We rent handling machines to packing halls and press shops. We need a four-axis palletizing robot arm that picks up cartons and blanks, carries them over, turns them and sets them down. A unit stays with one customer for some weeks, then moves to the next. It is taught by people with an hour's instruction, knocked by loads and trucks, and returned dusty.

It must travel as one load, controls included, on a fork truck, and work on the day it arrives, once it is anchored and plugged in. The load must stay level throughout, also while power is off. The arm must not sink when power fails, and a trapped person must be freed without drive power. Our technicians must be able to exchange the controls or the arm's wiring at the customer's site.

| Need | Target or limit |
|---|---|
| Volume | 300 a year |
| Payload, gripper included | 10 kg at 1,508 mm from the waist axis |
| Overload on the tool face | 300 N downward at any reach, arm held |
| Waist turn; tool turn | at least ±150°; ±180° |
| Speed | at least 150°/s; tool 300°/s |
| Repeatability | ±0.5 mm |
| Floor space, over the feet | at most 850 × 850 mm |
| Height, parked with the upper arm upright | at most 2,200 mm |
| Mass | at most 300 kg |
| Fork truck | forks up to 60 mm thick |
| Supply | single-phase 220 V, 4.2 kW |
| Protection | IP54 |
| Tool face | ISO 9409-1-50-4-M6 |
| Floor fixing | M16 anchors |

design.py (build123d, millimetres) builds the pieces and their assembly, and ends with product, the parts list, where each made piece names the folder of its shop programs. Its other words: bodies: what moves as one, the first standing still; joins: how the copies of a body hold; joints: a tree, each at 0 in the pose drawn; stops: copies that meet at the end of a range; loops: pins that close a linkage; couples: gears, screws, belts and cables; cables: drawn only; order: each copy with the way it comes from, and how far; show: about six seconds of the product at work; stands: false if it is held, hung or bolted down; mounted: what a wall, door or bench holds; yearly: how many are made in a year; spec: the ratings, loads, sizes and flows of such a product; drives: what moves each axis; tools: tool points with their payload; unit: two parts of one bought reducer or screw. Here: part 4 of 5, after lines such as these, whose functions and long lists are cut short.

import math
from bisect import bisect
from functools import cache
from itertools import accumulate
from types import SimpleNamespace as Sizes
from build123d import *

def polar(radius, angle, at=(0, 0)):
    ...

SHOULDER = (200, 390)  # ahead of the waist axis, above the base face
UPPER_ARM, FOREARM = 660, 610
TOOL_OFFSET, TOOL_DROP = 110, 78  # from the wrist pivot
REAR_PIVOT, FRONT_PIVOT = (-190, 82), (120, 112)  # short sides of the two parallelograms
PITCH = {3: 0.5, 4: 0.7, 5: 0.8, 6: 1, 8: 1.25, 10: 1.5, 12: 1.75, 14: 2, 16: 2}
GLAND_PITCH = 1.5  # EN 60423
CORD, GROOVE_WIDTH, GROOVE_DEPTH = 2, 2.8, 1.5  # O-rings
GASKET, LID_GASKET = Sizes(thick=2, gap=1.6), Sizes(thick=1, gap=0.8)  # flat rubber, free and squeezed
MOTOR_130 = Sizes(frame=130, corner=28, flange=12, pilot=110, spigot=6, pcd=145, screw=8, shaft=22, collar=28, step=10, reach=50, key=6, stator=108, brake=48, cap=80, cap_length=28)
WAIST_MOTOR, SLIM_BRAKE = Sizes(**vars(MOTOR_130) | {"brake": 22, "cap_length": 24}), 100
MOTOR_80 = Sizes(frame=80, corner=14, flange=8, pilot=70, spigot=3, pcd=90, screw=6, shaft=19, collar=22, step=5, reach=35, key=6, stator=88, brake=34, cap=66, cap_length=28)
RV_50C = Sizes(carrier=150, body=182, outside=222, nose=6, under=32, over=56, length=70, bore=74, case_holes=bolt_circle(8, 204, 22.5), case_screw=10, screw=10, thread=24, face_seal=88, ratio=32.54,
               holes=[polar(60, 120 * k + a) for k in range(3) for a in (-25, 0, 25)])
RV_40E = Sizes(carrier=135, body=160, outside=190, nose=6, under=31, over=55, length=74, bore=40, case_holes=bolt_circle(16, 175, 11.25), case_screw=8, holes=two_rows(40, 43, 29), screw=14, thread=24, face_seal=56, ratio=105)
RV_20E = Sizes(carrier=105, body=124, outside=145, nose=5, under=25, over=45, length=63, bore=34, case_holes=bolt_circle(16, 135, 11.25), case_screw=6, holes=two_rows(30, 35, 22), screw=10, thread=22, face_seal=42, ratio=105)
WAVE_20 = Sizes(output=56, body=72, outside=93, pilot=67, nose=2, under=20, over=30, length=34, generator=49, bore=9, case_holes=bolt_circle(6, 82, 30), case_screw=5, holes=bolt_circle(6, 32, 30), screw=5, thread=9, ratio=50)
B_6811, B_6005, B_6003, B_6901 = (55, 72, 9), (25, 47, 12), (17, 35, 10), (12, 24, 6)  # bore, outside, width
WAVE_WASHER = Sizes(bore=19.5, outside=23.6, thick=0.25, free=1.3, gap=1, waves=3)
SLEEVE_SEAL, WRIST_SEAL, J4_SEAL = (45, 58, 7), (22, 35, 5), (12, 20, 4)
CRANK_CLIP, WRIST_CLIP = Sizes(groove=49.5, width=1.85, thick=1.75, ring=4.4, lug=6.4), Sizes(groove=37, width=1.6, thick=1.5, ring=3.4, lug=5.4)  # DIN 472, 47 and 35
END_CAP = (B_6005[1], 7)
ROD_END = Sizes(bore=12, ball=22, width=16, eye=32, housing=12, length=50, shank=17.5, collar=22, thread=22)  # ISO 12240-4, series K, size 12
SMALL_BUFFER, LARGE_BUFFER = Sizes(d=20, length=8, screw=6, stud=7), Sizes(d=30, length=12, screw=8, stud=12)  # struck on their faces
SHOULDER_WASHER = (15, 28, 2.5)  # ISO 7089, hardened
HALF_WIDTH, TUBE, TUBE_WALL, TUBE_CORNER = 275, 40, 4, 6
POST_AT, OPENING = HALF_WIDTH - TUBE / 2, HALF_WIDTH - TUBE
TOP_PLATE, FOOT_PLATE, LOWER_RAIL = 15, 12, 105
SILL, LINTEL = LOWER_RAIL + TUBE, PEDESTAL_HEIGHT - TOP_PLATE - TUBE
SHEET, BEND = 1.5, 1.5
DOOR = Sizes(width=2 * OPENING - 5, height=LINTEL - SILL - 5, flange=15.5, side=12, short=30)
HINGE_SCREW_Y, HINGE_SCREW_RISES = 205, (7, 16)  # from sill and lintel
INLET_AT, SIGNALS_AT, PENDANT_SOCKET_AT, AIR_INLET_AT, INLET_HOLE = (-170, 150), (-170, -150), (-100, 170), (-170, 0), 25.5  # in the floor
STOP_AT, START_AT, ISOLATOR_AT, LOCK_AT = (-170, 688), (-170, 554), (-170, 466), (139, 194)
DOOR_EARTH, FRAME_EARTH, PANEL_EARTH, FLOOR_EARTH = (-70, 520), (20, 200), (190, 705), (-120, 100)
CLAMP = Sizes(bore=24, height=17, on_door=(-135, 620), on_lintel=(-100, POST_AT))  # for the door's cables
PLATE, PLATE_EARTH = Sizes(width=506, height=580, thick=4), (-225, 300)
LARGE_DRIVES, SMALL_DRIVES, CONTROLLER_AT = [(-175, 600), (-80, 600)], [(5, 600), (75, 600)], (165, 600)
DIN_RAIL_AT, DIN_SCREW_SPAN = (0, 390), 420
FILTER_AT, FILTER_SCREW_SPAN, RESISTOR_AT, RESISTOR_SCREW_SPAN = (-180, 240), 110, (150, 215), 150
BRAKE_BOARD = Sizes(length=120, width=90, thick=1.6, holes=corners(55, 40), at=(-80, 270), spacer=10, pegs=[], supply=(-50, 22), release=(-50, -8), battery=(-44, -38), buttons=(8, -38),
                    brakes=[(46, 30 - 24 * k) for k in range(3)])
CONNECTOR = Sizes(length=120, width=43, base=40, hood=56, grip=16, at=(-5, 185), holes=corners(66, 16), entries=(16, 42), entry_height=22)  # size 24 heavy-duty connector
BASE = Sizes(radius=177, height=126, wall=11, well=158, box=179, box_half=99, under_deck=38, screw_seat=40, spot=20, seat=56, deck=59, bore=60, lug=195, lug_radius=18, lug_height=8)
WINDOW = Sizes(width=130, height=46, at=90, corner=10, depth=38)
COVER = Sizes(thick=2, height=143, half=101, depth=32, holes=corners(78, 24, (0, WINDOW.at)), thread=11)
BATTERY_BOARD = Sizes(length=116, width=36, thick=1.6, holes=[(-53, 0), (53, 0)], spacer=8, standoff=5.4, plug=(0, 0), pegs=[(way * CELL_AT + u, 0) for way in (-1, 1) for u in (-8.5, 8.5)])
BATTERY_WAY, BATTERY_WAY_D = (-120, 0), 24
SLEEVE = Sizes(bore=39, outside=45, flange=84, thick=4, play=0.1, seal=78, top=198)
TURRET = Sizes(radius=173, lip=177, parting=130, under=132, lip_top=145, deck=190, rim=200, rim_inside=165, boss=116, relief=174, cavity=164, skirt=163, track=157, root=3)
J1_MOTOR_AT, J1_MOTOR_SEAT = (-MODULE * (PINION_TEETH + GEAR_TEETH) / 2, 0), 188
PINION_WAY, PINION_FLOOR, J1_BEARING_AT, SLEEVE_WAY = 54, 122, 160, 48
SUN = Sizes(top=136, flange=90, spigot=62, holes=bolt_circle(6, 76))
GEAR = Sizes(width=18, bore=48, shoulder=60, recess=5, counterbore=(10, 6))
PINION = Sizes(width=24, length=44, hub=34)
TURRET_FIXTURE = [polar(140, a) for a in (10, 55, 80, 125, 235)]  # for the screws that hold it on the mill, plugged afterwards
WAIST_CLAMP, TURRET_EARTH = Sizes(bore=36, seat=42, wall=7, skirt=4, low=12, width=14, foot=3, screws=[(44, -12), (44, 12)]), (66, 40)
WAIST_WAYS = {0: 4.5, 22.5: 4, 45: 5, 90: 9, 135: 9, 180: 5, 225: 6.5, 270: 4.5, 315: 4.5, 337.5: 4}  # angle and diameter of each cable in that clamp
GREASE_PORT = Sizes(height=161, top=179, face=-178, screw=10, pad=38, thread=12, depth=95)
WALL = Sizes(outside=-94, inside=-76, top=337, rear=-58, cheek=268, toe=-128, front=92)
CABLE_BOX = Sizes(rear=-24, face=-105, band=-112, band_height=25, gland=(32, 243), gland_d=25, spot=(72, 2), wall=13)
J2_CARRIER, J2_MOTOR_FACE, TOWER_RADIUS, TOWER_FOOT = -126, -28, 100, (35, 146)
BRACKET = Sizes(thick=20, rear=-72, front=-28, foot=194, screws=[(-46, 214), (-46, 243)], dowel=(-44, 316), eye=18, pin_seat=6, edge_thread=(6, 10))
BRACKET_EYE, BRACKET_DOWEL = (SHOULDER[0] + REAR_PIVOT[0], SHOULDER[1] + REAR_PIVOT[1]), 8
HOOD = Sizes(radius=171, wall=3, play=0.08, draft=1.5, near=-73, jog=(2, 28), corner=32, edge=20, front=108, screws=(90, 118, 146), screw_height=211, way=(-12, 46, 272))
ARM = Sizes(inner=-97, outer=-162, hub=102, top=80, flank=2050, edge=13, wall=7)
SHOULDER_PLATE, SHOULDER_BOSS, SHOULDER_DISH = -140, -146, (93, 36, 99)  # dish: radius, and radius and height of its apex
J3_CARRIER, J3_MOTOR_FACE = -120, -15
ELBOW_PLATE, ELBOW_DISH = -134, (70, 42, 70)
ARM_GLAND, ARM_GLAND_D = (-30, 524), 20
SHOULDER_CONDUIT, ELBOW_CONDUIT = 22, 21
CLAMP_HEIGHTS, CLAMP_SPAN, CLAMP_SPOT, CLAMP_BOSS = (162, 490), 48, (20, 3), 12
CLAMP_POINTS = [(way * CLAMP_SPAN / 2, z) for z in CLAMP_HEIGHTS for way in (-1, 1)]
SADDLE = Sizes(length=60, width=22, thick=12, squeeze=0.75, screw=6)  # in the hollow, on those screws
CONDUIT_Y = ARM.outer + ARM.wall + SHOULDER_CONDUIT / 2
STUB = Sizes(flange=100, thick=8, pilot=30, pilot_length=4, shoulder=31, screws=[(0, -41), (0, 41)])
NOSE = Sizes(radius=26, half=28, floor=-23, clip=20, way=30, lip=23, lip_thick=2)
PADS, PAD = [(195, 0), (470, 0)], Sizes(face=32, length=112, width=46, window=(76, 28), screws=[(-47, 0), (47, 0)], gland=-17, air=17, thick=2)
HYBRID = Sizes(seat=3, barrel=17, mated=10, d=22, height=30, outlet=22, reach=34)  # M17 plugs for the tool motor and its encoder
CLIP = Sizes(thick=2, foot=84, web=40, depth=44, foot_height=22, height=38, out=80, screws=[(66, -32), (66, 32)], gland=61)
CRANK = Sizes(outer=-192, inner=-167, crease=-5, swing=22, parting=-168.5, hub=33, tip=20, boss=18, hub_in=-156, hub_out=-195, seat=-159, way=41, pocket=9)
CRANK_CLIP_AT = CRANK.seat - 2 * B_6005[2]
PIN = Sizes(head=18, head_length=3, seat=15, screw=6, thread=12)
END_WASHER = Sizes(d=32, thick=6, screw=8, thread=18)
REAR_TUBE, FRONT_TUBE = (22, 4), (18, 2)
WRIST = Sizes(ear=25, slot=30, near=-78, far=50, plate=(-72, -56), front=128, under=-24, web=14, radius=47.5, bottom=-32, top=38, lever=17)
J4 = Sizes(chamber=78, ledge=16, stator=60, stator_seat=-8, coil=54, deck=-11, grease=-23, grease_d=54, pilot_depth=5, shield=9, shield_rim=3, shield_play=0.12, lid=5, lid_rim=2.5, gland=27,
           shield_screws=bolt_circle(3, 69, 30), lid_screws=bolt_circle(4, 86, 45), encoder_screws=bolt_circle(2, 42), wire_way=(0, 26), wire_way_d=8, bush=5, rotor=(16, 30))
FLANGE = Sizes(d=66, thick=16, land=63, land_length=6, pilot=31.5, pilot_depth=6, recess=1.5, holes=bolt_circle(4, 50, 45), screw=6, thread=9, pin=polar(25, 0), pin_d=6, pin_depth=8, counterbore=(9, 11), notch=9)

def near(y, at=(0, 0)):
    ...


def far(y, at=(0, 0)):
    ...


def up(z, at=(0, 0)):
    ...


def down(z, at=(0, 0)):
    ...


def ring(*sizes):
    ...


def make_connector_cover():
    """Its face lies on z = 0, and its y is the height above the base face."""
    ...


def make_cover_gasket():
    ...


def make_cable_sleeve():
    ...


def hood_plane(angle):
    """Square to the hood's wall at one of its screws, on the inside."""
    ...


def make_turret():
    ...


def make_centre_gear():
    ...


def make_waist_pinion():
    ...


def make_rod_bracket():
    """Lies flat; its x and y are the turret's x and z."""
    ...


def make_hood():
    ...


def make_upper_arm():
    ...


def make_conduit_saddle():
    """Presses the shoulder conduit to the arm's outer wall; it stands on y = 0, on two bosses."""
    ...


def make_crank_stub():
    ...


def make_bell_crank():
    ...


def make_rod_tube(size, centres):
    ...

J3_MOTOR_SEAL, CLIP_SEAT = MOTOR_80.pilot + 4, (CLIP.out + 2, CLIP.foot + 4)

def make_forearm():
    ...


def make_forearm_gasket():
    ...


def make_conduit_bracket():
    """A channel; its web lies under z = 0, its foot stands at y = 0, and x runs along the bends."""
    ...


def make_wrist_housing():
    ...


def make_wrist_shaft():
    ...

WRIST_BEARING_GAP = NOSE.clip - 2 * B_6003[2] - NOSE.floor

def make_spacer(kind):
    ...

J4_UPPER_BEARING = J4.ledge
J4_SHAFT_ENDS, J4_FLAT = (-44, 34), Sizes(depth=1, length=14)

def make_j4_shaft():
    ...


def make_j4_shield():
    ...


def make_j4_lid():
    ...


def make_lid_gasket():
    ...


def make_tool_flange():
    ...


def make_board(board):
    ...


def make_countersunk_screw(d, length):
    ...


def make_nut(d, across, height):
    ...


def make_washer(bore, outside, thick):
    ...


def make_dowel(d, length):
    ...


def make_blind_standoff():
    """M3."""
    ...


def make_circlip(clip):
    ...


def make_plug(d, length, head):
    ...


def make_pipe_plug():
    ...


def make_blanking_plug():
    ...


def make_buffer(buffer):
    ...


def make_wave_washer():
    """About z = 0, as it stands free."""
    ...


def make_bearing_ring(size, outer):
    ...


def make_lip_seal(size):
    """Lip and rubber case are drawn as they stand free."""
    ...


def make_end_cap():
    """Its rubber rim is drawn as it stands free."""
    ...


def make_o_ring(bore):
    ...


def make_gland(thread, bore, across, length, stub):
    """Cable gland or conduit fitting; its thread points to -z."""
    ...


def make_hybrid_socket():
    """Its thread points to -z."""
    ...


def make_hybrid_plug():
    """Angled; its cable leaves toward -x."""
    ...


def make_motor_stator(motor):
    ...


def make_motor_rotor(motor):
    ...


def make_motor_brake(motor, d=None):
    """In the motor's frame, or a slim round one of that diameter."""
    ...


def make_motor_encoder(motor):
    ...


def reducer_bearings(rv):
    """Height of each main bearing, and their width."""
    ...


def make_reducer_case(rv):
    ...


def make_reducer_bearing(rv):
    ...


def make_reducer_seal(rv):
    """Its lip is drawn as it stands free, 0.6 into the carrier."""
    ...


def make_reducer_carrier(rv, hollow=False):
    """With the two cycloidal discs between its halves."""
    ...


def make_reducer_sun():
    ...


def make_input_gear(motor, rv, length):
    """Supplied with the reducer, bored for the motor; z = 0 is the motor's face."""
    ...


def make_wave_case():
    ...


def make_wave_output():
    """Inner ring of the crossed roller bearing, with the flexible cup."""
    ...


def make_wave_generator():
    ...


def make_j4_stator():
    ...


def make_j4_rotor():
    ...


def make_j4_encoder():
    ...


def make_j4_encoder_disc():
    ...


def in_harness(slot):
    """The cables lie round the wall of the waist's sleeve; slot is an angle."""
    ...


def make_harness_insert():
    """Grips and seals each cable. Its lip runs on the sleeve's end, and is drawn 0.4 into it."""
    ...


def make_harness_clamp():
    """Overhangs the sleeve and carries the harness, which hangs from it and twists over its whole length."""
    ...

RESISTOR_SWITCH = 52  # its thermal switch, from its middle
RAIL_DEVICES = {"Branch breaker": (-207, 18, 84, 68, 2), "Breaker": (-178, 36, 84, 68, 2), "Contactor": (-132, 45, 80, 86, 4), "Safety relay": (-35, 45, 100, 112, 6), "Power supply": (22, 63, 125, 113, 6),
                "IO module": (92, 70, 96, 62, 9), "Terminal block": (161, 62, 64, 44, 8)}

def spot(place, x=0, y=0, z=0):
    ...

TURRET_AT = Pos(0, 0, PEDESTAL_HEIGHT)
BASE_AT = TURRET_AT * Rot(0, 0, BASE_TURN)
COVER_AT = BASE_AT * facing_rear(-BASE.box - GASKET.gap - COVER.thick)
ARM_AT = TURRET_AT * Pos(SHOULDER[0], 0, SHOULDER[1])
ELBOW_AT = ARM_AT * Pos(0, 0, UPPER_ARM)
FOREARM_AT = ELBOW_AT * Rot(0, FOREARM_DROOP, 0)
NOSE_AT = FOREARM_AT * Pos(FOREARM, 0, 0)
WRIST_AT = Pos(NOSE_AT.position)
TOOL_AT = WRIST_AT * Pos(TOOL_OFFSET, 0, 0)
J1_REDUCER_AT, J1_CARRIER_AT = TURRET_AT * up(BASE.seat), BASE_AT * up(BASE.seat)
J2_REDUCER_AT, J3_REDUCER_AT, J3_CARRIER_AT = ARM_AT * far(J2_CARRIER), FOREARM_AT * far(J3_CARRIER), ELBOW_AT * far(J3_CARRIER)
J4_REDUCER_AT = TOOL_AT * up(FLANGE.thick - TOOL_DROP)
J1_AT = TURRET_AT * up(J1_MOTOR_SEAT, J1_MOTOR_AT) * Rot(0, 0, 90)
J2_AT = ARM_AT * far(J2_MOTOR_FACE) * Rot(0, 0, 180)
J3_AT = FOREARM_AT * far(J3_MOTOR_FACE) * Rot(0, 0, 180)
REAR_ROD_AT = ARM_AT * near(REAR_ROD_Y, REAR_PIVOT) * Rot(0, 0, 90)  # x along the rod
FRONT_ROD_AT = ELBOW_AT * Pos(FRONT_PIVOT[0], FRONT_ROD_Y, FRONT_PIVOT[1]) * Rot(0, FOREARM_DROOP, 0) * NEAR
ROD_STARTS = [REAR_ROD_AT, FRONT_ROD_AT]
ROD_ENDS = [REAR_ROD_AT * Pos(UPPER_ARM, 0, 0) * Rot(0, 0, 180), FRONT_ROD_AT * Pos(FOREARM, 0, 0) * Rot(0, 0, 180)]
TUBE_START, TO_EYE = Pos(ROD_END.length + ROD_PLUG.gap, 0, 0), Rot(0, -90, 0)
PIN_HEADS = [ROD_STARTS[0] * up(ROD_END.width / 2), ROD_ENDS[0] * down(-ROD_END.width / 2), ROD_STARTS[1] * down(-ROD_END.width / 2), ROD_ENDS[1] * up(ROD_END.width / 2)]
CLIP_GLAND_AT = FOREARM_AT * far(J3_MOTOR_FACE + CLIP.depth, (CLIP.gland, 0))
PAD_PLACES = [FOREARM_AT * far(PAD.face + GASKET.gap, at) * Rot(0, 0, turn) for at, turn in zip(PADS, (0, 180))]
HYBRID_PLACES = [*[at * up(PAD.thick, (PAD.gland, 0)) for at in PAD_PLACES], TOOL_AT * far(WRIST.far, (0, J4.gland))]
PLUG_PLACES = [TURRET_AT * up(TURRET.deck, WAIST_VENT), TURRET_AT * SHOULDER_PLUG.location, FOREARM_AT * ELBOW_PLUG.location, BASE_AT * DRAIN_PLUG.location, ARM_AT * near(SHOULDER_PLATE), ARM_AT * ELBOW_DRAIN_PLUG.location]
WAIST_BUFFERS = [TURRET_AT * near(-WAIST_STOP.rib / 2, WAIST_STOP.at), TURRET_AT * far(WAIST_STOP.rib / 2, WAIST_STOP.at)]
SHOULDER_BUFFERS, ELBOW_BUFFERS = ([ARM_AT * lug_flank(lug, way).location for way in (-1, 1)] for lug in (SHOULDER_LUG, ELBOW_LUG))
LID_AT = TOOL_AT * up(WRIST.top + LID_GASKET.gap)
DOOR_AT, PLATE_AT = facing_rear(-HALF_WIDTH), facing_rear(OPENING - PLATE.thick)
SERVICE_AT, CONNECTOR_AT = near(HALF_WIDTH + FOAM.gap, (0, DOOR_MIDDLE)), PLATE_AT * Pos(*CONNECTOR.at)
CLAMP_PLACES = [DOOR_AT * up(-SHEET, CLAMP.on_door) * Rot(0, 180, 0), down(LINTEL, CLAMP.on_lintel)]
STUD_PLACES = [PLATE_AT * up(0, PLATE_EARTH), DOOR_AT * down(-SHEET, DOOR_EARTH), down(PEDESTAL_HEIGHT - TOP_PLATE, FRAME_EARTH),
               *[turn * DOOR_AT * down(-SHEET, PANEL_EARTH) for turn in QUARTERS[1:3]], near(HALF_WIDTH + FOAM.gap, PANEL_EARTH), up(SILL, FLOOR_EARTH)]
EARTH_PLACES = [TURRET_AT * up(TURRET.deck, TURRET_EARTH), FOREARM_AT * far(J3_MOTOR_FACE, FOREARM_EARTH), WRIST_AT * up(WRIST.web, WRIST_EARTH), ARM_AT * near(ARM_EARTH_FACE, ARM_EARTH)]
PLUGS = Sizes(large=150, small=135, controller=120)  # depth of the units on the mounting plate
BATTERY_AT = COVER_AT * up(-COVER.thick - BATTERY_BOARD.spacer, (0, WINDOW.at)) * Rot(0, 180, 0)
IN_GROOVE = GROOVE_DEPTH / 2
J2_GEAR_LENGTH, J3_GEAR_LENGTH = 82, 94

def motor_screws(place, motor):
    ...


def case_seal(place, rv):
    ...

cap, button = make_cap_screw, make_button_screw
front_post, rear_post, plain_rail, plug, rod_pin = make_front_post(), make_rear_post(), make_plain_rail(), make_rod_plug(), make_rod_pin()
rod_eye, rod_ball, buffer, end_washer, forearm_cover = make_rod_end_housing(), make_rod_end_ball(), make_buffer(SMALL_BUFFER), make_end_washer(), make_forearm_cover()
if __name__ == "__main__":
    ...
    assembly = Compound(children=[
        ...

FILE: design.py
        COVER_AT * make_connector_cover(),  # Connector cover-1
        COVER_AT * up(-COVER.thick - (GASKET.gap + GASKET.thick) / 2) * make_cover_gasket(),  # Cover gasket-1
        *[COVER_AT * up(0, p) * button(5, 12) for p in COVER.holes],  # Cover screw
        *[BATTERY_AT * up(-BATTERY_BOARD.spacer - COVER.thick, p) * make_blind_standoff() for p in BATTERY_BOARD.holes],  # Battery standoff
        BATTERY_AT * make_board(BATTERY_BOARD),  # Battery board-1
        *[BATTERY_AT * up(BATTERY_BOARD.thick, p) * button(3, 6) for p in BATTERY_BOARD.holes],  # Battery screw
        # Waist
        J1_CARRIER_AT * make_reducer_carrier(RV_50C, hollow=True),  # J1 carrier-1
        J1_REDUCER_AT * make_reducer_case(RV_50C),  # J1 reducer case-1
        *[J1_REDUCER_AT * up(z) * make_reducer_bearing(RV_50C) for z in reducer_bearings(RV_50C)[0]],  # J1 main bearing
        J1_REDUCER_AT * up(RV_50C.nose) * make_reducer_seal(RV_50C),  # J1 output seal-1
        J1_REDUCER_AT * make_reducer_sun(),  # J1 sun gear-1
        case_seal(J1_REDUCER_AT, RV_50C) * make_o_ring(RV_50C.body - 2 * GROOVE_DEPTH),  # J1 case O-ring-1
        J1_CARRIER_AT * up(IN_GROOVE) * make_o_ring(RV_50C.face_seal),  # J1 carrier O-ring-1
        *[BASE_AT * down(BASE.screw_seat, p) * cap(10, 35) for p in RV_50C.holes],  # J1 carrier screw
        *[J1_REDUCER_AT * down(RV_50C.under, p) * cap(10, 45) for p in RV_50C.case_holes],  # J1 case screw
        J1_CARRIER_AT * make_cable_sleeve(),  # Cable sleeve-1
        J1_CARRIER_AT * up(IN_GROOVE) * make_o_ring(SLEEVE.seal),  # Sleeve O-ring-1
        TURRET_AT * up(SUN.top) * make_centre_gear(),  # Centre gear-1
        *[TURRET_AT * up(SUN.top + GEAR.width - GEAR.counterbore[1], p) * cap(5, 20) for p in SUN.holes],  # Centre gear screw
        TURRET_AT * up(J1_BEARING_AT) * make_bearing_ring(B_6811, False),  # Centre bearing inner-1
        TURRET_AT * up(J1_BEARING_AT) * make_bearing_ring(B_6811, True),  # Centre bearing outer-1
        TURRET_AT * down(J1_BEARING_AT + B_6811[2] + 1 + SLEEVE_SEAL[2]) * make_lip_seal(SLEEVE_SEAL),  # Sleeve seal-1
        TURRET_AT * make_turret(),  # Turret-1
        TURRET_AT * near(GREASE_PORT.face, (0, GREASE_PORT.height)) * make_plug(10, 10, 22),  # Waist grease plug-1
        *[place * up(-0.5) * make_pipe_plug() for place in PLUG_PLACES],  # Pipe plug
        *[TURRET_AT * up(TURRET.deck, p) * make_blanking_plug() for p in TURRET_FIXTURE],  # Blanking plug
        J1_AT * make_motor_stator(WAIST_MOTOR),  # J1 stator-1
        J1_AT * make_motor_rotor(WAIST_MOTOR),  # J1 rotor-1
        J1_AT * make_motor_brake(WAIST_MOTOR, SLIM_BRAKE),  # J1 brake-1
        J1_AT * make_motor_encoder(WAIST_MOTOR),  # J1 encoder-1
        *[place * up(-IN_GROOVE) * make_o_ring(MOTOR_130.pilot) for place in (J1_AT, J2_AT)],  # Motor O-ring
        *[place * cap(8, 25) for at in (J1_AT, J2_AT) for place in motor_screws(at, MOTOR_130)],  # Motor screw
        J1_AT * up(-MOTOR_130.step - PINION.length) * make_waist_pinion(),  # Waist pinion-1
        J1_AT * down(-MOTOR_130.step - PINION.length) * make_washer(6.4, 30, 4),  # Pinion washer-1
        J1_AT * down(-MOTOR_130.step - PINION.length - 4) * button(6, 20),  # Pinion screw-1
        TURRET_AT * up(TURRET.deck) * make_harness_clamp(),  # Harness clamp-1
        TURRET_AT * up(TURRET.deck) * make_harness_insert(),  # Harness insert-1
        *[TURRET_AT * up(TURRET.deck + WAIST_CLAMP.foot, p) * button(5, 10) for p in WAIST_CLAMP.screws],  # Harness clamp screw
        TURRET_AT * make_hood(),  # Hood-1
        *[TURRET_AT * hood_plane(a).location * up(HOOD.wall) * button(5, 12) for a in HOOD.screws],  # Hood screw
        TURRET_AT * near(WALL.outside) * make_rod_bracket(),  # Rod bracket-1
        TURRET_AT * near(WALL.outside - BRACKET.thick + 32, BRACKET.dowel) * make_dowel(BRACKET_DOWEL, 32),  # Bracket dowel-1
        *[TURRET_AT * near(WALL.outside - BRACKET.thick, p) * cap(12, 35) for p in BRACKET.screws],  # Bracket screw
        ARM_AT * near(WALL.outside - BRACKET.thick, REAR_PIVOT) * make_spacer("bracket"),  # Bracket spacer-1
        TURRET_AT * near(CABLE_BOX.face + 2, CABLE_BOX.gland) * make_gland(25, SHOULDER_CONDUIT, 40, 42, 10),  # Turret fitting-1
        # Shoulder
        J2_REDUCER_AT * make_reducer_case(RV_40E),  # J2 reducer case-1
        J2_REDUCER_AT * make_reducer_carrier(RV_40E),  # J2 carrier-1
        *[J2_REDUCER_AT * up(z) * make_reducer_bearing(RV_40E) for z in reducer_bearings(RV_40E)[0]],  # J2 main bearing
        J2_REDUCER_AT * up(RV_40E.nose) * make_reducer_seal(RV_40E),  # J2 output seal-1
        case_seal(J2_REDUCER_AT, RV_40E) * make_o_ring(RV_40E.body - 2 * GROOVE_DEPTH),  # J2 case O-ring-1
        J2_REDUCER_AT * up(IN_GROOVE) * make_o_ring(RV_40E.face_seal),  # J2 carrier O-ring-1
        *[J2_REDUCER_AT * down(RV_40E.under, p) * cap(8, 40) for p in RV_40E.case_holes],  # J2 case screw
        J2_AT * make_motor_stator(MOTOR_130),  # J2 stator-1
        J2_AT * make_motor_rotor(MOTOR_130),  # J2 rotor-1
        J2_AT * make_motor_brake(MOTOR_130),  # J2 brake-1
        J2_AT * make_motor_encoder(MOTOR_130),  # J2 encoder-1
        J2_AT * make_input_gear(MOTOR_130, RV_40E, J2_GEAR_LENGTH),  # J2 input gear-1
        *[place * down(-motor.reach - 16) * cap(6, 30) for place, motor in ((J2_AT, MOTOR_130), (J3_AT, MOTOR_80))],  # Input gear screw
        ARM_AT * make_upper_arm(),  # Upper arm-1
        *[ARM_AT * near(SHOULDER_BOSS, p) * make_washer(*SHOULDER_WASHER) for p in RV_40E.holes],  # Shoulder washer
        *[ARM_AT * near(SHOULDER_BOSS - SHOULDER_WASHER[2], p) * cap(RV_40E.screw, 45) for p in RV_40E.holes],  # Shoulder screw
        *[place * buffer for place in WAIST_BUFFERS + ELBOW_BUFFERS],  # Buffer
        *[place * make_buffer(LARGE_BUFFER) for place in SHOULDER_BUFFERS],  # Shoulder buffer
        *[ARM_AT * Pos(0, ARM.outer + CLAMP_BOSS, z - SADDLE.thick / 2) * make_conduit_saddle() for z in CLAMP_HEIGHTS],  # Conduit saddle
        *[ARM_AT * near(ARM.outer + CLAMP_SPOT[1], p) * cap(SADDLE.screw, 30) for p in CLAMP_POINTS],  # Saddle screw
        ARM_AT * far(ARM.inner, ARM_GLAND) * make_gland(20, ELBOW_CONDUIT, 28, 46, 9),  # Conduit fitting-1
        # Elbow
        J3_CARRIER_AT * make_reducer_carrier(RV_20E),  # J3 carrier-1
        J3_REDUCER_AT * make_reducer_case(RV_20E),  # J3 reducer case-1
        *[J3_REDUCER_AT * up(z) * make_reducer_bearing(RV_20E) for z in reducer_bearings(RV_20E)[0]],  # J3 main bearing
        J3_REDUCER_AT * up(RV_20E.nose) * make_reducer_seal(RV_20E),  # J3 output seal-1
        case_seal(J3_REDUCER_AT, RV_20E) * make_o_ring(RV_20E.body - 2 * GROOVE_DEPTH),  # J3 case O-ring-1
        J3_CARRIER_AT * up(IN_GROOVE) * make_o_ring(RV_20E.face_seal),  # J3 carrier O-ring-1
        *[J3_REDUCER_AT * down(RV_20E.under, p) * cap(6, 35) for p in RV_20E.case_holes],  # J3 case screw
        J3_AT * make_motor_stator(MOTOR_80),  # J3 stator-1
        J3_AT * make_motor_rotor(MOTOR_80),  # J3 rotor-1
        J3_AT * make_motor_brake(MOTOR_80),  # J3 brake-1
        J3_AT * make_motor_encoder(MOTOR_80),  # J3 encoder-1
        J3_AT * make_input_gear(MOTOR_80, RV_20E, J3_GEAR_LENGTH),  # J3 input gear-1
        J3_AT * up(-IN_GROOVE) * make_o_ring(J3_MOTOR_SEAL),  # J3 motor O-ring-1
        *[place * cap(6, 20) for place in motor_screws(J3_AT, MOTOR_80)],  # J3 motor screw
        *[ELBOW_AT * near(ELBOW_PLATE - STUB.thick, p) * cap(10, 40) for p in RV_20E.holes],  # Elbow screw
        FOREARM_AT * make_forearm(),  # Forearm-1
        FOREARM_AT * Pos(CLIP.out, J3_MOTOR_FACE, 0) * Rot(0, 90, 0) * make_conduit_bracket(),  # Conduit bracket-1
        *[FOREARM_AT * far(J3_MOTOR_FACE + CLIP.thick, p) * button(5, 10) for p in CLIP.screws],  # Conduit bracket screw
        CLIP_GLAND_AT * make_gland(20, ELBOW_CONDUIT, 28, 24, 7),  # Elbow fitting-1
        CLIP_GLAND_AT * down(-CLIP.thick) * make_nut(20, 24, 4),  # Fitting nut-1
        *[place * forearm_cover for place in PAD_PLACES],  # Forearm cover
        *[place * up(-(GASKET.gap + GASKET.thick) / 2) * make_forearm_gasket() for place in PAD_PLACES],  # Forearm gasket
        *[place * up(PAD.thick, p) * button(5, 12) for place in PAD_PLACES for p in PAD.screws],  # Forearm cover screw
        *[place * make_hybrid_socket() for place in HYBRID_PLACES],  # Hybrid socket
        *[place * make_hybrid_plug() for place in HYBRID_PLACES],  # Hybrid plug
        *[place * down(0, (PAD.gland, 0)) * make_nut(16, 20, 4) for place in PAD_PLACES],  # Gland nut
        *[place * make_gland(12, 4, 14, 14, 9) for place in (*[at * up(PAD.thick, (PAD.air, 0)) for at in PAD_PLACES], down(SILL - SHEET, AIR_INLET_AT))],  # Air union
        *[place * make_nut(12, 14, 4) for place in (*[at * down(0, (PAD.air, 0)) for at in PAD_PLACES], up(SILL, AIR_INLET_AT))],  # Union nut
        # Levelling linkage
        ELBOW_AT * near(ELBOW_PLATE) * make_crank_stub(),  # Crank stub-1
        *[ELBOW_AT * near(ELBOW_PLATE - STUB.thick, p) * cap(6, 20) for p in STUB.screws],  # Stub screw
        *[ELBOW_AT * near(CRANK.seat - k * B_6005[2]) * make_bearing_ring(B_6005, False) for k in (0, 1)],  # Crank bearing inner
        *[ELBOW_AT * near(CRANK.seat - k * B_6005[2]) * make_bearing_ring(B_6005, True) for k in (0, 1)],  # Crank bearing outer
        ELBOW_AT * make_bell_crank(),  # Bell crank-1
        *[place * end_washer for place in (ELBOW_AT * near(CRANK_CLIP_AT), WRIST_AT * near(WRIST.near + END_WASHER.thick))],  # End washer
        *[place * make_countersunk_screw(8, 20) for place in (ELBOW_AT * near(CRANK_CLIP_AT - END_WASHER.thick), WRIST_AT * near(WRIST.near))],  # End screw
        ELBOW_AT * near(CRANK_CLIP_AT) * make_circlip(CRANK_CLIP),  # Crank circlip-1
        ELBOW_AT * near(CRANK.hub_out + END_CAP[1]) * make_end_cap(),  # Crank cap-1
        REAR_ROD_AT * TUBE_START * Rot(0, 90, 0) * make_rod_tube(REAR_TUBE, UPPER_ARM),  # Rear rod-1
        FRONT_ROD_AT * TUBE_START * Rot(0, 90, 0) * make_rod_tube(FRONT_TUBE, FOREARM),  # Front rod-1
        *[place * TUBE_START * TO_EYE * plug for place in ROD_STARTS],  # Right-hand stud
        *[place * TUBE_START * TO_EYE * plug for place in ROD_ENDS],  # Left-hand stud
        *[place * Pos(ROD_END.length + 6, 0, 0) * TO_EYE * make_nut(12, 18, 6) for place in ROD_STARTS],  # Right-hand jam nut
        *[place * Pos(ROD_END.length + 6, 0, 0) * TO_EYE * make_nut(12, 18, 6) for place in ROD_ENDS],  # Left-hand jam nut
        *[place * rod_eye for place in ROD_STARTS],  # Right-hand rod end
        *[place * rod_eye for place in ROD_ENDS],  # Left-hand rod end
        *[place * rod_ball for place in ROD_STARTS],  # Right-hand ball
        *[place * rod_ball for place in ROD_ENDS],  # Left-hand ball
        *[place * rod_pin for place in PIN_HEADS],  # Rod pin
        *[place * up(PIN.head_length) * cap(6, 45) for place in PIN_HEADS],  # Rod pin screw
        # Wrist
        *[NOSE_AT * far(y) * make_bearing_ring(B_6003, False) for y in (NOSE.floor, NOSE.floor + B_6003[2] + WRIST_BEARING_GAP)],  # Wrist bearing inner
        *[NOSE_AT * far(y) * make_bearing_ring(B_6003, True) for y in (NOSE.floor, NOSE.floor + B_6003[2] + WRIST_BEARING_GAP)],  # Wrist bearing outer
        WRIST_AT * far(NOSE.floor + B_6003[2]) * make_spacer("inner"),  # Inner spacer-1
        NOSE_AT * far(NOSE.floor + B_6003[2]) * make_spacer("outer"),  # Outer spacer-1
        WRIST_AT * far(-WRIST.slot) * make_spacer("ear"),  # Ear spacer-1
        NOSE_AT * far(NOSE.clip) * make_circlip(WRIST_CLIP),  # Wrist circlip-1
        NOSE_AT * near(NOSE.half) * make_lip_seal(WRIST_SEAL),  # Wrist seal-1
        WRIST_AT * far(0) * make_wrist_shaft(),  # Wrist shaft-1
        WRIST_AT * make_wrist_housing(),  # Wrist housing-1
        # Tool axis
        TOOL_AT * down(J4.grease + J4_SEAL[2]) * make_lip_seal(J4_SEAL),  # J4 shaft seal-1
        *[TOOL_AT * up(z) * make_bearing_ring(B_6901, False) for z in (J4.deck - B_6901[2], J4_UPPER_BEARING)],  # J4 bearing inner
        *[TOOL_AT * up(z) * make_bearing_ring(B_6901, True) for z in (J4.deck - B_6901[2], J4_UPPER_BEARING)],  # J4 bearing outer
        TOOL_AT * up(J4.stator_seat) * make_j4_stator(),  # J4 stator-1
        TOOL_AT * up(J4.stator_seat + 2) * make_j4_rotor(),  # J4 rotor-1
        TOOL_AT * make_j4_shaft(),  # J4 shaft-1
        TOOL_AT * up(J4.ledge) * make_j4_shield(),  # J4 end shield-1
        TOOL_AT * up(J4_UPPER_BEARING + B_6901[2] + WAVE_WASHER.gap / 2) * make_wave_washer(),  # Wave washer-1
        TOOL_AT * up(J4.ledge, J4.wire_way) * ring(J4.bush, J4.wire_way_d + 0.3, J4.shield),  # Lead bush-1
        TOOL_AT * up(J4.ledge + J4.shield) * make_j4_encoder(),  # J4 encoder-1
        TOOL_AT * up(J4.ledge + J4.shield) * make_j4_encoder_disc(),  # J4 encoder disc-1
        LID_AT * make_j4_lid(),  # J4 lid-1
        LID_AT * up(-(LID_GASKET.gap + LID_GASKET.thick) / 2) * make_lid_gasket(),  # Lid gasket-1
        *[TOOL_AT * up(J4.ledge + J4.shield_rim, p) * cap(3, 8) for p in J4.shield_screws],  # Shield screw
        *[TOOL_AT * up(J4.ledge + J4.shield + 2, p) * cap(3, 8) for p in J4.encoder_screws],  # Encoder screw
        *[LID_AT * up(J4.lid_rim, p) * cap(3, 8) for p in J4.lid_screws],  # Lid screw
        J4_REDUCER_AT * make_wave_case(),  # J4 reducer case-1
        J4_REDUCER_AT * make_wave_output(),  # J4 flexspline-1
        J4_REDUCER_AT * make_wave_generator(),  # J4 wave generator-1
        J4_REDUCER_AT * up(WAVE_20.over + 0.4 + GROOVE_WIDTH / 2) * make_o_ring(WAVE_20.pilot - 2 * GROOVE_DEPTH),  # J4 case O-ring-1
        TOOL_AT * down(J4_SHAFT_ENDS[0] - 0.5) * make_washer(3.2, 12, 1),  # Generator washer-1
        TOOL_AT * down(J4_SHAFT_ENDS[0] - 1.5) * cap(3, 8),  # Generator screw-1
        *[J4_REDUCER_AT * down(WAVE_20.under, p) * cap(5, 20) for p in WAVE_20.case_holes],  # J4 case screw
        TOOL_AT * up(-TOOL_DROP) * make_tool_flange(),  # Tool flange-1
        *[TOOL_AT * down(FLANGE.counterbore[1] - TOOL_DROP, p) * cap(5, 12) for p in WAVE_20.holes],  # Flange screw
    ])


# ================================================================ product
ORANGE, GRAPHITE, WHITE = "#ee7008 paint", "#3a3a3b paint", "#f2f3f4 paint"
BLACK, LIGHT, GREY, KEYS, DARK_STEEL, ZINC = "#222222 plastic", "#cfcfcf plastic", "#8f8f8f plastic", "#6f6f6f plastic", "blackened steel", "zinc steel"
S235, DC01, C45, A356, AL6061, IRON = "mild steel S235", "steel DC01", "steel C45", "aluminium A356", "aluminium 6061-T6", "ductile iron"
NBR, RUBBER = "rubber NBR", "black rubber"


def made(name, material, finish, folder=None, **more):
    return {name: {"folder": folder or name.lower().replace(" ", "_").replace("-", "_"), "material": material, "finish": finish, **more}}


def bought(what, *names, **more):
    return {name: {"bought": what, **more} for name in names}


def thread(male, d, start, stop, pitch=None):
    return {"male": male, "d": d, "pitch": pitch or PITCH[d], "from": list(start), "to": list(stop)}


def holes(d, points, start, stop):
    return [thread(False, d, (*p, start), (*p, stop)) for p in points]


def stub(d, length, pitch=GLAND_PITCH):
    return [thread(True, d, (0, 0, 0), (0, 0, -length), pitch)]


def coupling(male):
    """M17 x 1, between a hybrid socket and its plug's nut."""
    return [thread(male, HYBRID.barrel, (0, 0, HYBRID.seat), (0, 0, HYBRID.seat + HYBRID.mated), 1)]


def nut(d, height, pitch=GLAND_PITCH):
    return [thread(False, d, (0, 0, 0), (0, 0, height), pitch)]


def hinge_threads(way):
    return [thread(False, 4, *[(DOOR.flange - HALF_WIDTH - depth, HINGE_SCREW_Y, way * rise) for depth in (0, 6)]) for rise in HINGE_SCREW_RISES]


def servo(axis, what, motor, grams):
    """The parts of one bought servo motor."""
    return {**bought(what, f"{axis} stator", finish="#262626 paint", material="steel", grams=grams[0]),
            **bought(what, f"{axis} rotor", finish="steel", material="steel", grams=grams[1], threads=holes(6, [(0, 0)], -motor.reach, 18 - motor.reach)),
            **bought(what, f"{axis} encoder", finish=BLACK, material="plastic", grams=grams[2]),
            **bought(what, f"{axis} brake", finish="#262626 paint", material="steel", grams=grams[3])}


def reducer(axis, what, rv, grams):
    return {**bought(what, f"{axis} reducer case", finish=ORANGE, material="steel", grams=grams[0]),
            **bought(what, f"{axis} carrier", finish="steel", material="steel", grams=grams[1], threads=holes(rv.screw, rv.holes, 0, rv.thread)),
            **bought(what, f"{axis} main bearing", finish="chrome", material="steel", grams=grams[2]),
            **bought(what, f"{axis} output seal", finish=RUBBER, material=NBR, grams=20)}


def n(name, *numbers):
    """Copies of a piece: the first, the first so many, or from one number to another."""
    first, last = numbers if len(numbers) == 2 else (1, numbers[0] if numbers else 1)
    return [f"{name}-{k}" for k in range(first, last + 1)]


def one(*names):
    return [f"{name}-1" for name in names]


def put(copies, way, travel, **more):
    return {"put": [copies] if isinstance(copies, str) else copies, "from": list(way), "travel": travel, **more}


def steer(copies, *path):
    return {"put": [copies] if isinstance(copies, str) else copies, "path": list(path)}


def group(name, first, *steps):
    return {"group": name, "steps": [{"put": [first] if isinstance(first, str) else first}, *steps]}


def heading(place):
    return list(Vector(*spot(place, z=1)) - place.position)


def rounded(route, radius):
    """Bodies and corner points become bodies, points and headings, with each corner rounded."""
    points = [Vector(*p) for _, p in route]
    ways = [(b - a).normalized() for a, b in zip(points, points[1:])]
    spans = [(b - a).length for a, b in zip(points, points[1:])]
    needs = [0, *(radius * math.tan(math.radians(a.get_angle(b)) / 2) for a, b in zip(ways, ways[1:])), 0]
    shares = [min(1, 0.98 * span / (a + b + 1e-9)) for span, a, b in zip(spans, needs, needs[1:])]
    through = [(route[0][0], points[0], ways[0])]
    for k in range(1, len(points) - 1):
        body, reach = route[k][0], needs[k] * min(shares[k - 1], shares[k])
        through += [(body, points[k] - ways[k - 1] * reach, ways[k - 1]), (body, points[k] + ways[k] * reach, ways[k])] if reach > 2 else [(body, points[k], (ways[k - 1] + ways[k]).normalized())]
    return [*through, (route[-1][0], points[-1], ways[-1])]


def flowing(route, first, last):
    """A hose in one sweep through its points, from the first heading to the last."""
    points = [Vector(*p) for _, p in route]
    ways = [Vector(*first), *(((b - a).normalized() + (c - b).normalized()).normalized() for a, b, c in zip(points, points[1:], points[2:])), Vector(*last)]
    return [(body, point, way) for (body, _), point, way in zip(route, points, ways)]


def beside(hose, distance, angle):
    """One cable of the bundle in a hose."""
    across, (u, v), moved = Vector(1, 0, 0), polar(distance, angle), []
    for body, point, way in hose:
        across = (across - way * across.dot(way)).normalized()
        moved.append((body, point + across * u + way.cross(across) * v, way))
    return moved


def cable(d, finish, *runs):
    through = [step for run in runs for step in (run if len(run[0]) == 3 else rounded(run, 3.5 * d))]
    return {"d": d, "finish": finish, "through": [[body, [round(v, 2) for v in p], [round(v, 3) for v in way]] for body, p, way in through]}


def on(body, place, *points):
    return [(body, spot(place, *p)) for p in points]


def terminal(name, pole, top, shift=0):
    """On the mounting plate: a screw terminal of a unit on the rail."""
    at, width, height, depth, poles = RAIL_DEVICES[name]
    return (at + shift + (pole - (poles - 1) / 2) * width / poles, DIN_RAIL_AT[1] + (1 if top else -1) * (height / 2 - 9), depth - 12)


def drive_plug(k, which):
    """Drives 0 to 3, the controller 4."""
    at, depth = [*[(p, PLUGS.large) for p in LARGE_DRIVES], *[(p, PLUGS.small) for p in SMALL_DRIVES], (CONTROLLER_AT, PLUGS.controller)][k]
    u, v = {"mains": (-12, 32), "bus": (-12, 8), "motor": (-12, -48), "encoder": (12, -58), "stop": (12, -29), "in": (12, 0), "out": (12, 30)}[which]
    return (at[0] + u, at[1] + v, depth + 14)


def board_terminal(u, v):
    return (BRAKE_BOARD.at[0] + u, BRAKE_BOARD.at[1] + v, BRAKE_BOARD.spacer + BRAKE_BOARD.thick + 12)


def link(d, finish, a, b, height):
    """From one terminal on the mounting plate out to a height, across, and in to another."""
    return cable(d, finish, on("pedestal", PLATE_AT, a, (*a[:2], height), (*b[:2], height), b))

def across_hinge(d, finish, start, lane, *rest):
    """From the back of a fitting on the door, through both clamps and the slack loop between them, and on through the rest."""
    loop = beside(DOOR_LOOP, *lane)
    (_, first, _), (_, last, _) = loop[0], loop[-1]
    lead_in = on("door", DOOR_AT, start, (*start[:2], start[2] - 7 * d)) + [("door", list(first + Vector(*NEAR_SIDE) * run)) for run in (55, 4)]
    return cable(d, finish, lead_in, loop, [("pedestal", list(last + Vector(*X) * run)) for run in (4, 40)] + [step for run in rest for step in run])


def from_door(d, finish, start, lane, to, height):
    return across_hinge(d, finish, start, lane, on("pedestal", PLATE_AT, (-OPENING, to[1], height), (*to[:2], height), to))


def from_floor(d, finish, at, to, height, start=26):
    """From a socket or stud in the floor to a terminal on the mounting plate, beside the hanging harness."""
    return cable(d, finish, on("pedestal", Location(), (*at, SILL + start), (*at, 220)) + on("pedestal", PLATE_AT, (-at[1], to[1] - 20, height), (*to[:2], height), to))


def to_socket(d, finish, start, entry, lane, height):
    """From a terminal on the mounting plate down to one of the two glands of the arm's socket."""
    u, depth = polar(6, lane, (CONNECTOR.at[0] + CONNECTOR.entries[entry], CONNECTOR.entry_height))
    v = CONNECTOR.at[1] + CONNECTOR.width / 2 + 10
    return cable(d, finish, on("pedestal", PLATE_AT, start, (*start[:2], height), (u, v + 100, height), (u, v + 55, depth), (u, v, depth)))


def between_studs(first, second, *by):
    return cable(4, EARTH, on("pedestal", STUD_PLACES[first], (0, 0, 12), (0, 0, 28)) + on("pedestal", Location(), *by) + on("pedestal", STUD_PLACES[second], (0, 0, 60), (0, 0, 12)))


def from_arm_plug(slot):
    """Out of the plug's cord grip, and in a wide bend up onto the waist's axis."""
    (x, y), (grip_x, grip_y, grip_z) = in_harness(slot), spot(CONNECTOR_AT, z=CONNECTOR.base + CONNECTOR.hood + CONNECTOR.grip)
    return rounded(on("pedestal", Location(), (grip_x + 10, grip_y + 0.7 * y, grip_z + 0.7 * x), (x, y, grip_z + x), (x, y, 400)), 70 - x)


def up_the_waist(slot, height):
    """The harness hangs free for 0.9 m, from the turret's clamp to that cord grip, and so twists by 190 degrees a metre at most."""
    at = in_harness(slot)
    return on("pedestal", Location(), (*at, 420)) + on("turret", TURRET_AT, (*at, SLEEVE.top + 4), (*at, height))


def to_turret(finish, slot, height, *points):
    return cable(WAIST_WAYS[slot], finish, from_arm_plug(slot), up_the_waist(slot, height) + on("turret", TURRET_AT, *points))


X, Y, Z = (1, 0, 0), (0, 1, 0), (0, 0, 1)
REAR, NEAR_SIDE, BELOW = (-1, 0, 0), (0, -1, 0), (0, 0, -1)
# The shoulder's conduit runs on through both saddles, and a shrink boot seals its end on the cables
SHOULDER_LOOP = flowing(on("turret", TURRET_AT, *[(CABLE_BOX.gland[0], y, CABLE_BOX.gland[1]) for y in (-126, -146)])
                        + on("upper arm", ARM_AT, (-153, -185, -143), (-124, -205, -126), (-86, -207, -94), (-50, -196, -46), (-25, -179, 15), (-13, -163, 72), (-4, -146, 112),
                             *[(0, CONDUIT_Y, z) for z in (CLAMP_HEIGHTS[0] - 20, CLAMP_HEIGHTS[0], CLAMP_HEIGHTS[1] + 8)]), NEAR_SIDE, Z)
# The elbow's bends at 70 or more, and the cables fill 45 % of its 17 bore
ELBOW_LOOP = flowing(on("upper arm", ARM_AT, *[(ARM_GLAND[0], y, ARM_GLAND[1]) for y in (-72, -51)], (-29, -7, 519), (-23, 37, 520), (-14, 81, 526), (-2, 122, 538))
                     + on("forearm", FOREARM_AT, (17, 151, -93), (42, 157, -57), (65, 135, -26), (67, 97, -5), (CLIP.gland, 54, 0), (CLIP.gland, 42, 0)), Y, NEAR_SIDE)
DOOR_LOOP = flowing(on("door", CLAMP_PLACES[0], (-10, 0, CLAMP.height), (12, 0, CLAMP.height))
                    + on("pedestal", Location(), (-232, 186, 590), (-222, 200, 535), (-190, 214, 505), (-160, 230, 545), (-160, 244, 630), (-156, 253, 700))
                    + on("pedestal", CLAMP_PLACES[1], (-20, 0, CLAMP.height), (-6, 0, CLAMP.height), (10, 0, CLAMP.height)), Y, X)
UP_THE_ARM = SHOULDER_LOOP + rounded(on("upper arm", ARM_AT, (0, CONDUIT_Y, CLAMP_HEIGHTS[1] + 9), (0, CONDUIT_Y, ARM_GLAND[1] - 3), *[(ARM_GLAND[0], y, ARM_GLAND[1]) for y in (-128, -100)]), 22) + ELBOW_LOOP
POWER, SIGNAL, AIR, EARTH = "#e2661a plastic", "#5a4a9a plastic", "#2f6fd0 plastic", "#7fb81f plastic"
LANES = Sizes(j3_power=(3.9, 180), j3_encoder=(4.9, 262), j4_power=(4.9, 326), j4_encoder=(4.9, 30), air=(5.1, 98), earth=(0.8, 0))  # in both conduits


def from_fitting(lane):
    """On the forearm, where a cable of the bundle leaves the elbow's fitting."""
    body, point, _ = beside(UP_THE_ARM, *lane)[-1]
    return [(body, list(point + Vector(*NEAR_SIDE) * run)) for run in (16, 38)]


def to_forearm(finish, slot, lane, rest, start=None):
    """Through the waist into the cable box, in the bundle to the elbow's fitting, and on through the rest."""
    x, z = polar(lane[0], -lane[1], CABLE_BOX.gland)
    return cable(WAIST_WAYS[slot], finish, start or from_arm_plug(slot), up_the_waist(slot, z) + on("turret", TURRET_AT, (x, -60, z), (x, -88, z)), beside(UP_THE_ARM, *lane), from_fitting(lane) + rest)


def at_hybrid(k, *runs, aside=(0, 0)):
    """So far in front of the outlet of a hybrid plug."""
    return on("wrist" if k == 2 else "forearm", HYBRID_PLACES[k], *[(-HYBRID.reach - run, aside[0], HYBRID.outlet + aside[1]) for run in runs])


def to_rear_hybrid(shift):
    return on("forearm", FOREARM_AT, (CLIP.gland + shift, 4, -54 - shift), (100, 56, -40 - shift)) + at_hybrid(0, 30 - shift, -8, aside=(shift, 0))


PLATE_STUD = (*PLATE_EARTH, 12)
J1_POWER_PLUG = (J1_MOTOR_AT[0], WAIST_MOTOR.frame / 2 + 14, J1_MOTOR_SEAT + WAIST_MOTOR.stator - 0.15 * WAIST_MOTOR.frame)
J1_ENCODER_PLUG = (J1_MOTOR_AT[0], WAIST_MOTOR.cap / 2 + 20, J1_MOTOR_SEAT + WAIST_MOTOR.stator + WAIST_MOTOR.brake + 11)
J2_POWER_Y, J2_ENCODER_Y = J2_MOTOR_FACE + MOTOR_130.stator - 0.15 * MOTOR_130.frame, J2_MOTOR_FACE + MOTOR_130.stator + MOTOR_130.brake + 11
J3_POWER_Y, J3_ENCODER_Y = J3_MOTOR_FACE + MOTOR_80.stator - 0.15 * MOTOR_80.frame, J3_MOTOR_FACE + MOTOR_80.stator + MOTOR_80.brake + 11
AIR_SLOT, BATTERY_SLOT, LEAD_LOW = 337.5, 202.5, LOWER_RAIL + 1

# Rails
#   220 V AC, 20 A: mains inlet > isolator > breaker > filter > contactor 1 > contactor 2 in 4 mm2, and on to the four servo drives in 2.5 mm2
#   220 V AC, 4 A: filter > branch breaker > 24 V supply, in 0.75 mm2
#   310 V DC: the drives' common bus, with the braking resistor, in 2.5 mm2
#   24 V DC, 10 A: supply > fused terminal block > controller (with pendant), IO module, safety relay, fan, and the brake board's standby feed
#   24 V DC, safe: safety relay > contactor coils, brake board
#   5 V DC, 0.2 A an encoder: each drive, in the encoder cable; 3.6 V from the battery board keeps the turns counted
# Loads
#   J1 and J2 motors, 1.5 kW, 8 A rated and 24 A peak: large drives 1 and 2, 4 x 1.5 mm2
#   J3 motor, 750 W, 4.5 A and 14 A: small drive 1, 4 x 0.75 mm2; J4 motor, 200 W, 1.6 A and 5 A: small drive 2, 4 x 0.3 mm2
#   J1 and J2 brakes, 24 V 0.8 A, and J3 brake, 24 V 0.5 A: relays 1 to 3 of the brake board, two more cores in each power cable
#   Three release buttons on the door: each lifts one brake while it is held, without drive power, from the standby feed or from a 24 V battery on the signal socket
#   Four encoders: each its own drive, by a shielded cable; J4's power and encoder share one hybrid cable from the forearm's rear plug on
#   Press interlock and gripper valve, 24 V: IO module, by the signal socket
#   Fan, 24 V 4 W: terminal block
#   The controller slows the arm before the four drives together take more than 3.8 kW
# Stop circuit, all in two channels to the safety relay
#   Always: door stop button, pendant stop (by the pendant socket) and the braking resistor's thermal switch
#   Mode key at "run": the cell's guard switch (by the signal socket). At "teach": the pendant's enabling switch in its place, and the controller keeps to 250 mm/s
#   Any of them orders a quick stop at the drives' stop plugs at once; 0.3 s later the relay takes their torque off (STO) and drops both contactors and all three brakes. The start button resets it
# Earth: mains inlet > mounting plate > door, floor, frame > three panels; mounting plate > turret > upper arm > forearm > hybrid cable > wrist; the fourth core of each power cable earths its motor
# Air, 6 bar, for the gripper: union in the floor > waist > both conduits > union on the forearm's front cover
# A cable is drawn as one sheath, to the first terminal of those that its cores take
CABLES = [
    cable(SHOULDER_CONDUIT, "#2a2a2a plastic", SHOULDER_LOOP),
    cable(ELBOW_CONDUIT, "#2a2a2a plastic", ELBOW_LOOP),
    to_turret(POWER, 135, J1_POWER_PLUG[2], (-9, 118, J1_POWER_PLUG[2]), (J1_POWER_PLUG[0], 118, J1_POWER_PLUG[2]), J1_POWER_PLUG),
    to_turret(SIGNAL, 180, J1_ENCODER_PLUG[2], (-12, 86, J1_ENCODER_PLUG[2]), (J1_ENCODER_PLUG[0], 86, J1_ENCODER_PLUG[2]), J1_ENCODER_PLUG),
    to_turret(POWER, 90, 335, (30, J2_POWER_Y, SHOULDER[1]), (SHOULDER[0] - MOTOR_130.frame / 2 - 20, J2_POWER_Y, SHOULDER[1])),
    to_turret(SIGNAL, 45, 290, (60, 92, 360), (106, 104, SHOULDER[1]), (124, J2_ENCODER_Y, SHOULDER[1]), (SHOULDER[0] - MOTOR_130.cap / 2 - 20, J2_ENCODER_Y, SHOULDER[1])),
    to_forearm(BLACK, 225, LANES.j3_power, on("forearm", FOREARM_AT, (56, 4, -54), (-58, 4, -52), (-84, 30, -14), (-84, J3_POWER_Y, 0), (-MOTOR_80.frame / 2 - 20, J3_POWER_Y, 0))),
    to_forearm(BLACK, 270, LANES.j3_encoder, on("forearm", FOREARM_AT, (54, 12, -48), (-48, 14, -46), (-50, 80, -30), (-70, J3_ENCODER_Y - 8, -22), (-70, J3_ENCODER_Y, 0), (-MOTOR_80.cap / 2 - 20, J3_ENCODER_Y, 0))),
    to_forearm(BLACK, 315, LANES.j4_power, to_rear_hybrid(-2.3)),
    to_forearm(BLACK, 0, LANES.j4_encoder, to_rear_hybrid(2.3)),
    to_forearm(AIR, AIR_SLOT, LANES.air, on("forearm", FOREARM_AT, (70, 6, -62), (120, 74, -34), (PADS[0][0] + PAD.air, 74, -20), (PADS[0][0] + PAD.air, 56, 0), (PADS[0][0] + PAD.air, 9, 0), (PADS[1][0] - PAD.air, 9, 0), (PADS[1][0] - PAD.air, PAD.face - 5, 0)),
               start=on("pedestal", Location(), (*AIR_INLET_AT, SILL + 7), (*AIR_INLET_AT, 250), (10, -35, 320), (*in_harness(AIR_SLOT), 370), (*in_harness(AIR_SLOT), 400))),
    cable(7, BLACK, on("forearm", HYBRID_PLACES[0], (0, 0, -2), (0, 0, -PAD.face - 4)) + on("forearm", HYBRID_PLACES[1], (0, 0, -PAD.face - 4), (0, 0, -2))),
    cable(7, BLACK, at_hybrid(1, -8, 24) + on("forearm", FOREARM_AT, (FOREARM - 30, 112, 6)) + on("wrist", WRIST_AT, (16, 116, 22)) + at_hybrid(2, 26, -8)),
    cable(4.5, BLACK, on("wrist", HYBRID_PLACES[2], (-2.3, -2, -2)) + on("wrist", TOOL_AT, (-2.3, J4.wire_way[1] + 7, J4.gland + 3), (*J4.wire_way, J4.gland + 3), (*J4.wire_way, J4.ledge - 2), (0, J4.wire_way[1] - 3, J4.ledge - 7))),
    cable(4.5, BLACK, on("wrist", HYBRID_PLACES[2], (2.3, -2, -2)) + on("wrist", TOOL_AT, (2.3, 21, J4.gland + 2))),
    cable(4, BLACK, from_arm_plug(BATTERY_SLOT), on("pedestal", TURRET_AT, *[(*in_harness(BATTERY_SLOT), z) for z in (-200, 20)]) + on("pedestal", BASE_AT, (*BATTERY_WAY, 20), (BATTERY_WAY[0], 0, WINDOW.at))
          + on("pedestal", BATTERY_AT, (*BATTERY_BOARD.plug, BATTERY_BOARD.thick))),
    to_turret(EARTH, 22.5, 262, (*TURRET_EARTH, 262), (*TURRET_EARTH, TURRET.deck + 3)),
    cable(2.5, EARTH, on("turret", TURRET_AT, (*TURRET_EARTH, TURRET.deck + 3), (*TURRET_EARTH, CABLE_BOX.gland[1]), *[(CABLE_BOX.gland[0] + 1, y, CABLE_BOX.gland[1]) for y in (-30, -88)]), beside(SHOULDER_LOOP, *LANES.earth),
          on("upper arm", ARM_AT, (1, CONDUIT_Y, ARM_GLAND[1] - 16), (12, CONDUIT_Y + 4, ARM_GLAND[1] + 16)) + on("upper arm", EARTH_PLACES[3], (0, 0, 18), (0, 0, 3))),
    cable(2.5, EARTH, on("upper arm", EARTH_PLACES[3], (0, 0, 3), (0, 0, 16)) + on("upper arm", ARM_AT, *[(ARM_GLAND[0], y, ARM_GLAND[1]) for y in (-130, -100)]), beside(ELBOW_LOOP, *LANES.earth),
          from_fitting(LANES.earth) + on("forearm", FOREARM_AT, (60, 0, -58)) + on("forearm", EARTH_PLACES[1], (0, 0, 14), (0, 0, 3))),
    cable(2.5, EARTH, on("forearm", EARTH_PLACES[1], (0, 0, 3), (0, 0, 44)) + on("forearm", FOREARM_AT, (100, 62, -34)) + at_hybrid(0, 30, -8, aside=(0, 4))),
    cable(2.5, EARTH, at_hybrid(2, -8, 14, aside=(0, -4)) + on("wrist", EARTH_PLACES[2], (0, 0, 18), (0, 0, 3))),
    # In the pedestal
    to_socket(4, EARTH, PLATE_STUD, 0, 180, 100),
    between_studs(0, 2, (140, 225, 700)), between_studs(3, 2, (45, -200, 700)), between_studs(4, 2, (246, 190, LINTEL - 5), (200, 190, LINTEL - 5)), between_studs(5, 2),
    from_floor(4, EARTH, FLOOR_EARTH, PLATE_STUD, 75, start=12),
    *[to_socket(d, POWER, drive_plug(k, "motor"), 0, 45 + 90 * k, 192) for k, d in enumerate((8, 8, 6.5, 4.5))],
    *[to_socket(5, SIGNAL, drive_plug(k, "encoder"), 1, 45 + 90 * k, 182) for k in range(4)],
    *[to_socket(4, GREY, board_terminal(*at), 1, 90 * k, 60 + 6 * k) for k, at in enumerate(BRAKE_BOARD.brakes)],
    across_hinge(10, BLACK, (ISOLATOR_AT[0], ISOLATOR_AT[1] - 23, -58), (5.5, 0), on("pedestal", Location(), (-45, 230, 400), (*INLET_AT, 260), (*INLET_AT, SILL + 26))),
    from_door(10, BLACK, (ISOLATOR_AT[0], ISOLATOR_AT[1] + 23, -58), (5.5, 180), terminal("Breaker", 0, True), 130),
    from_floor(4, EARTH, (INLET_AT[0] + 8, INLET_AT[1]), PLATE_STUD, 65),
    from_door(4, EARTH, (*DOOR_EARTH, -SHEET - 12), (9, 112), PLATE_STUD, 70),
    from_floor(7, GREY, (SIGNALS_AT[0], SIGNALS_AT[1] - 4), terminal("IO module", 5, False), 120),
    from_floor(4, GREY, (SIGNALS_AT[0], SIGNALS_AT[1] + 5), terminal("Safety relay", 5, False), 170),
    from_floor(4, GREY, (SIGNALS_AT[0] + 7, SIGNALS_AT[1]), terminal("Terminal block", 4, False), 90),
    link(4, GREY, terminal("Terminal block", 4, False), board_terminal(*BRAKE_BOARD.battery), 135),
    from_floor(5, GREY, (PENDANT_SOCKET_AT[0], PENDANT_SOCKET_AT[1] - 4), terminal("Safety relay", 3, False), 160),
    from_floor(5, SIGNAL, (PENDANT_SOCKET_AT[0], PENDANT_SOCKET_AT[1] + 4), drive_plug(4, "in"), 205),
    link(10, BLACK, terminal("Breaker", 0, False), (FILTER_AT[0] - 10, FILTER_AT[1] + 32, 57), 100),
    link(10, BLACK, (FILTER_AT[0] + 10, FILTER_AT[1] - 32, 57), terminal("Contactor", 1, False), 120),
    link(10, BLACK, terminal("Contactor", 0, True), terminal("Contactor", 2, True, 48), 130),
    *[link(8, BLACK, terminal("Contactor", 1, False, 48), drive_plug(k, "mains"), 205 + 9 * k) for k in range(2)],
    *[link(8, BLACK, drive_plug(k, "mains"), drive_plug(k + 1, "mains"), 200) for k in (1, 2)],
    link(8, BLACK, (FILTER_AT[0] - 10, FILTER_AT[1] - 32, 57), terminal("Branch breaker", 0, False), 125),
    link(5, BLACK, terminal("Branch breaker", 0, True), terminal("Power supply", 1, True), 150),
    link(8, BLACK, drive_plug(3, "bus"), (RESISTOR_AT[0] - 55, RESISTOR_AT[1], 20), 205),
    *[link(8, BLACK, drive_plug(k, "bus"), drive_plug(k + 1, "bus"), 192) for k in range(3)],
    link(4, GREY, terminal("Power supply", 4, True), terminal("Terminal block", 0, True), 130),
    link(4, GREY, terminal("Terminal block", 6, True), drive_plug(4, "mains"), 165),
    link(4, GREY, terminal("Terminal block", 0, False), terminal("IO module", 7, False), 85),
    link(4, GREY, terminal("Terminal block", 2, False), terminal("Safety relay", 2, False), 142),
    link(4, GREY, terminal("Terminal block", 3, False), board_terminal(BRAKE_BOARD.supply[0], BRAKE_BOARD.supply[1] - 5), 130),
    *[link(3, GREY, terminal("Safety relay", 0, True), terminal("Contactor", 3, True, shift), 128) for shift in (0, 48)],
    link(4, GREY, terminal("Safety relay", 1, False), board_terminal(BRAKE_BOARD.supply[0], BRAKE_BOARD.supply[1] + 5), 150),
    link(4, GREY, terminal("Safety relay", 4, False), (RESISTOR_AT[0] + RESISTOR_SWITCH, RESISTOR_AT[1], 27), 150),
    link(4, GREY, terminal("Safety relay", 3, True), drive_plug(0, "stop"), 180),
    *[link(4, GREY, drive_plug(k, "stop"), drive_plug(k + 1, "stop"), 180) for k in range(3)],
    link(4, GREY, terminal("Safety relay", 5, True), drive_plug(4, "stop"), 172),
    link(4, GREY, terminal("IO module", 2, False), board_terminal(*BRAKE_BOARD.release), 124),
    link(4, SIGNAL, drive_plug(4, "encoder"), terminal("IO module", 4, True), 155),
    *[link(4, SIGNAL, drive_plug(k + 1, "out"), drive_plug(k, "in"), 185) for k in range(4)],
    from_door(5, GREY, (*STOP_AT, -46), (8.3, 75), terminal("Safety relay", 1, True), 190),
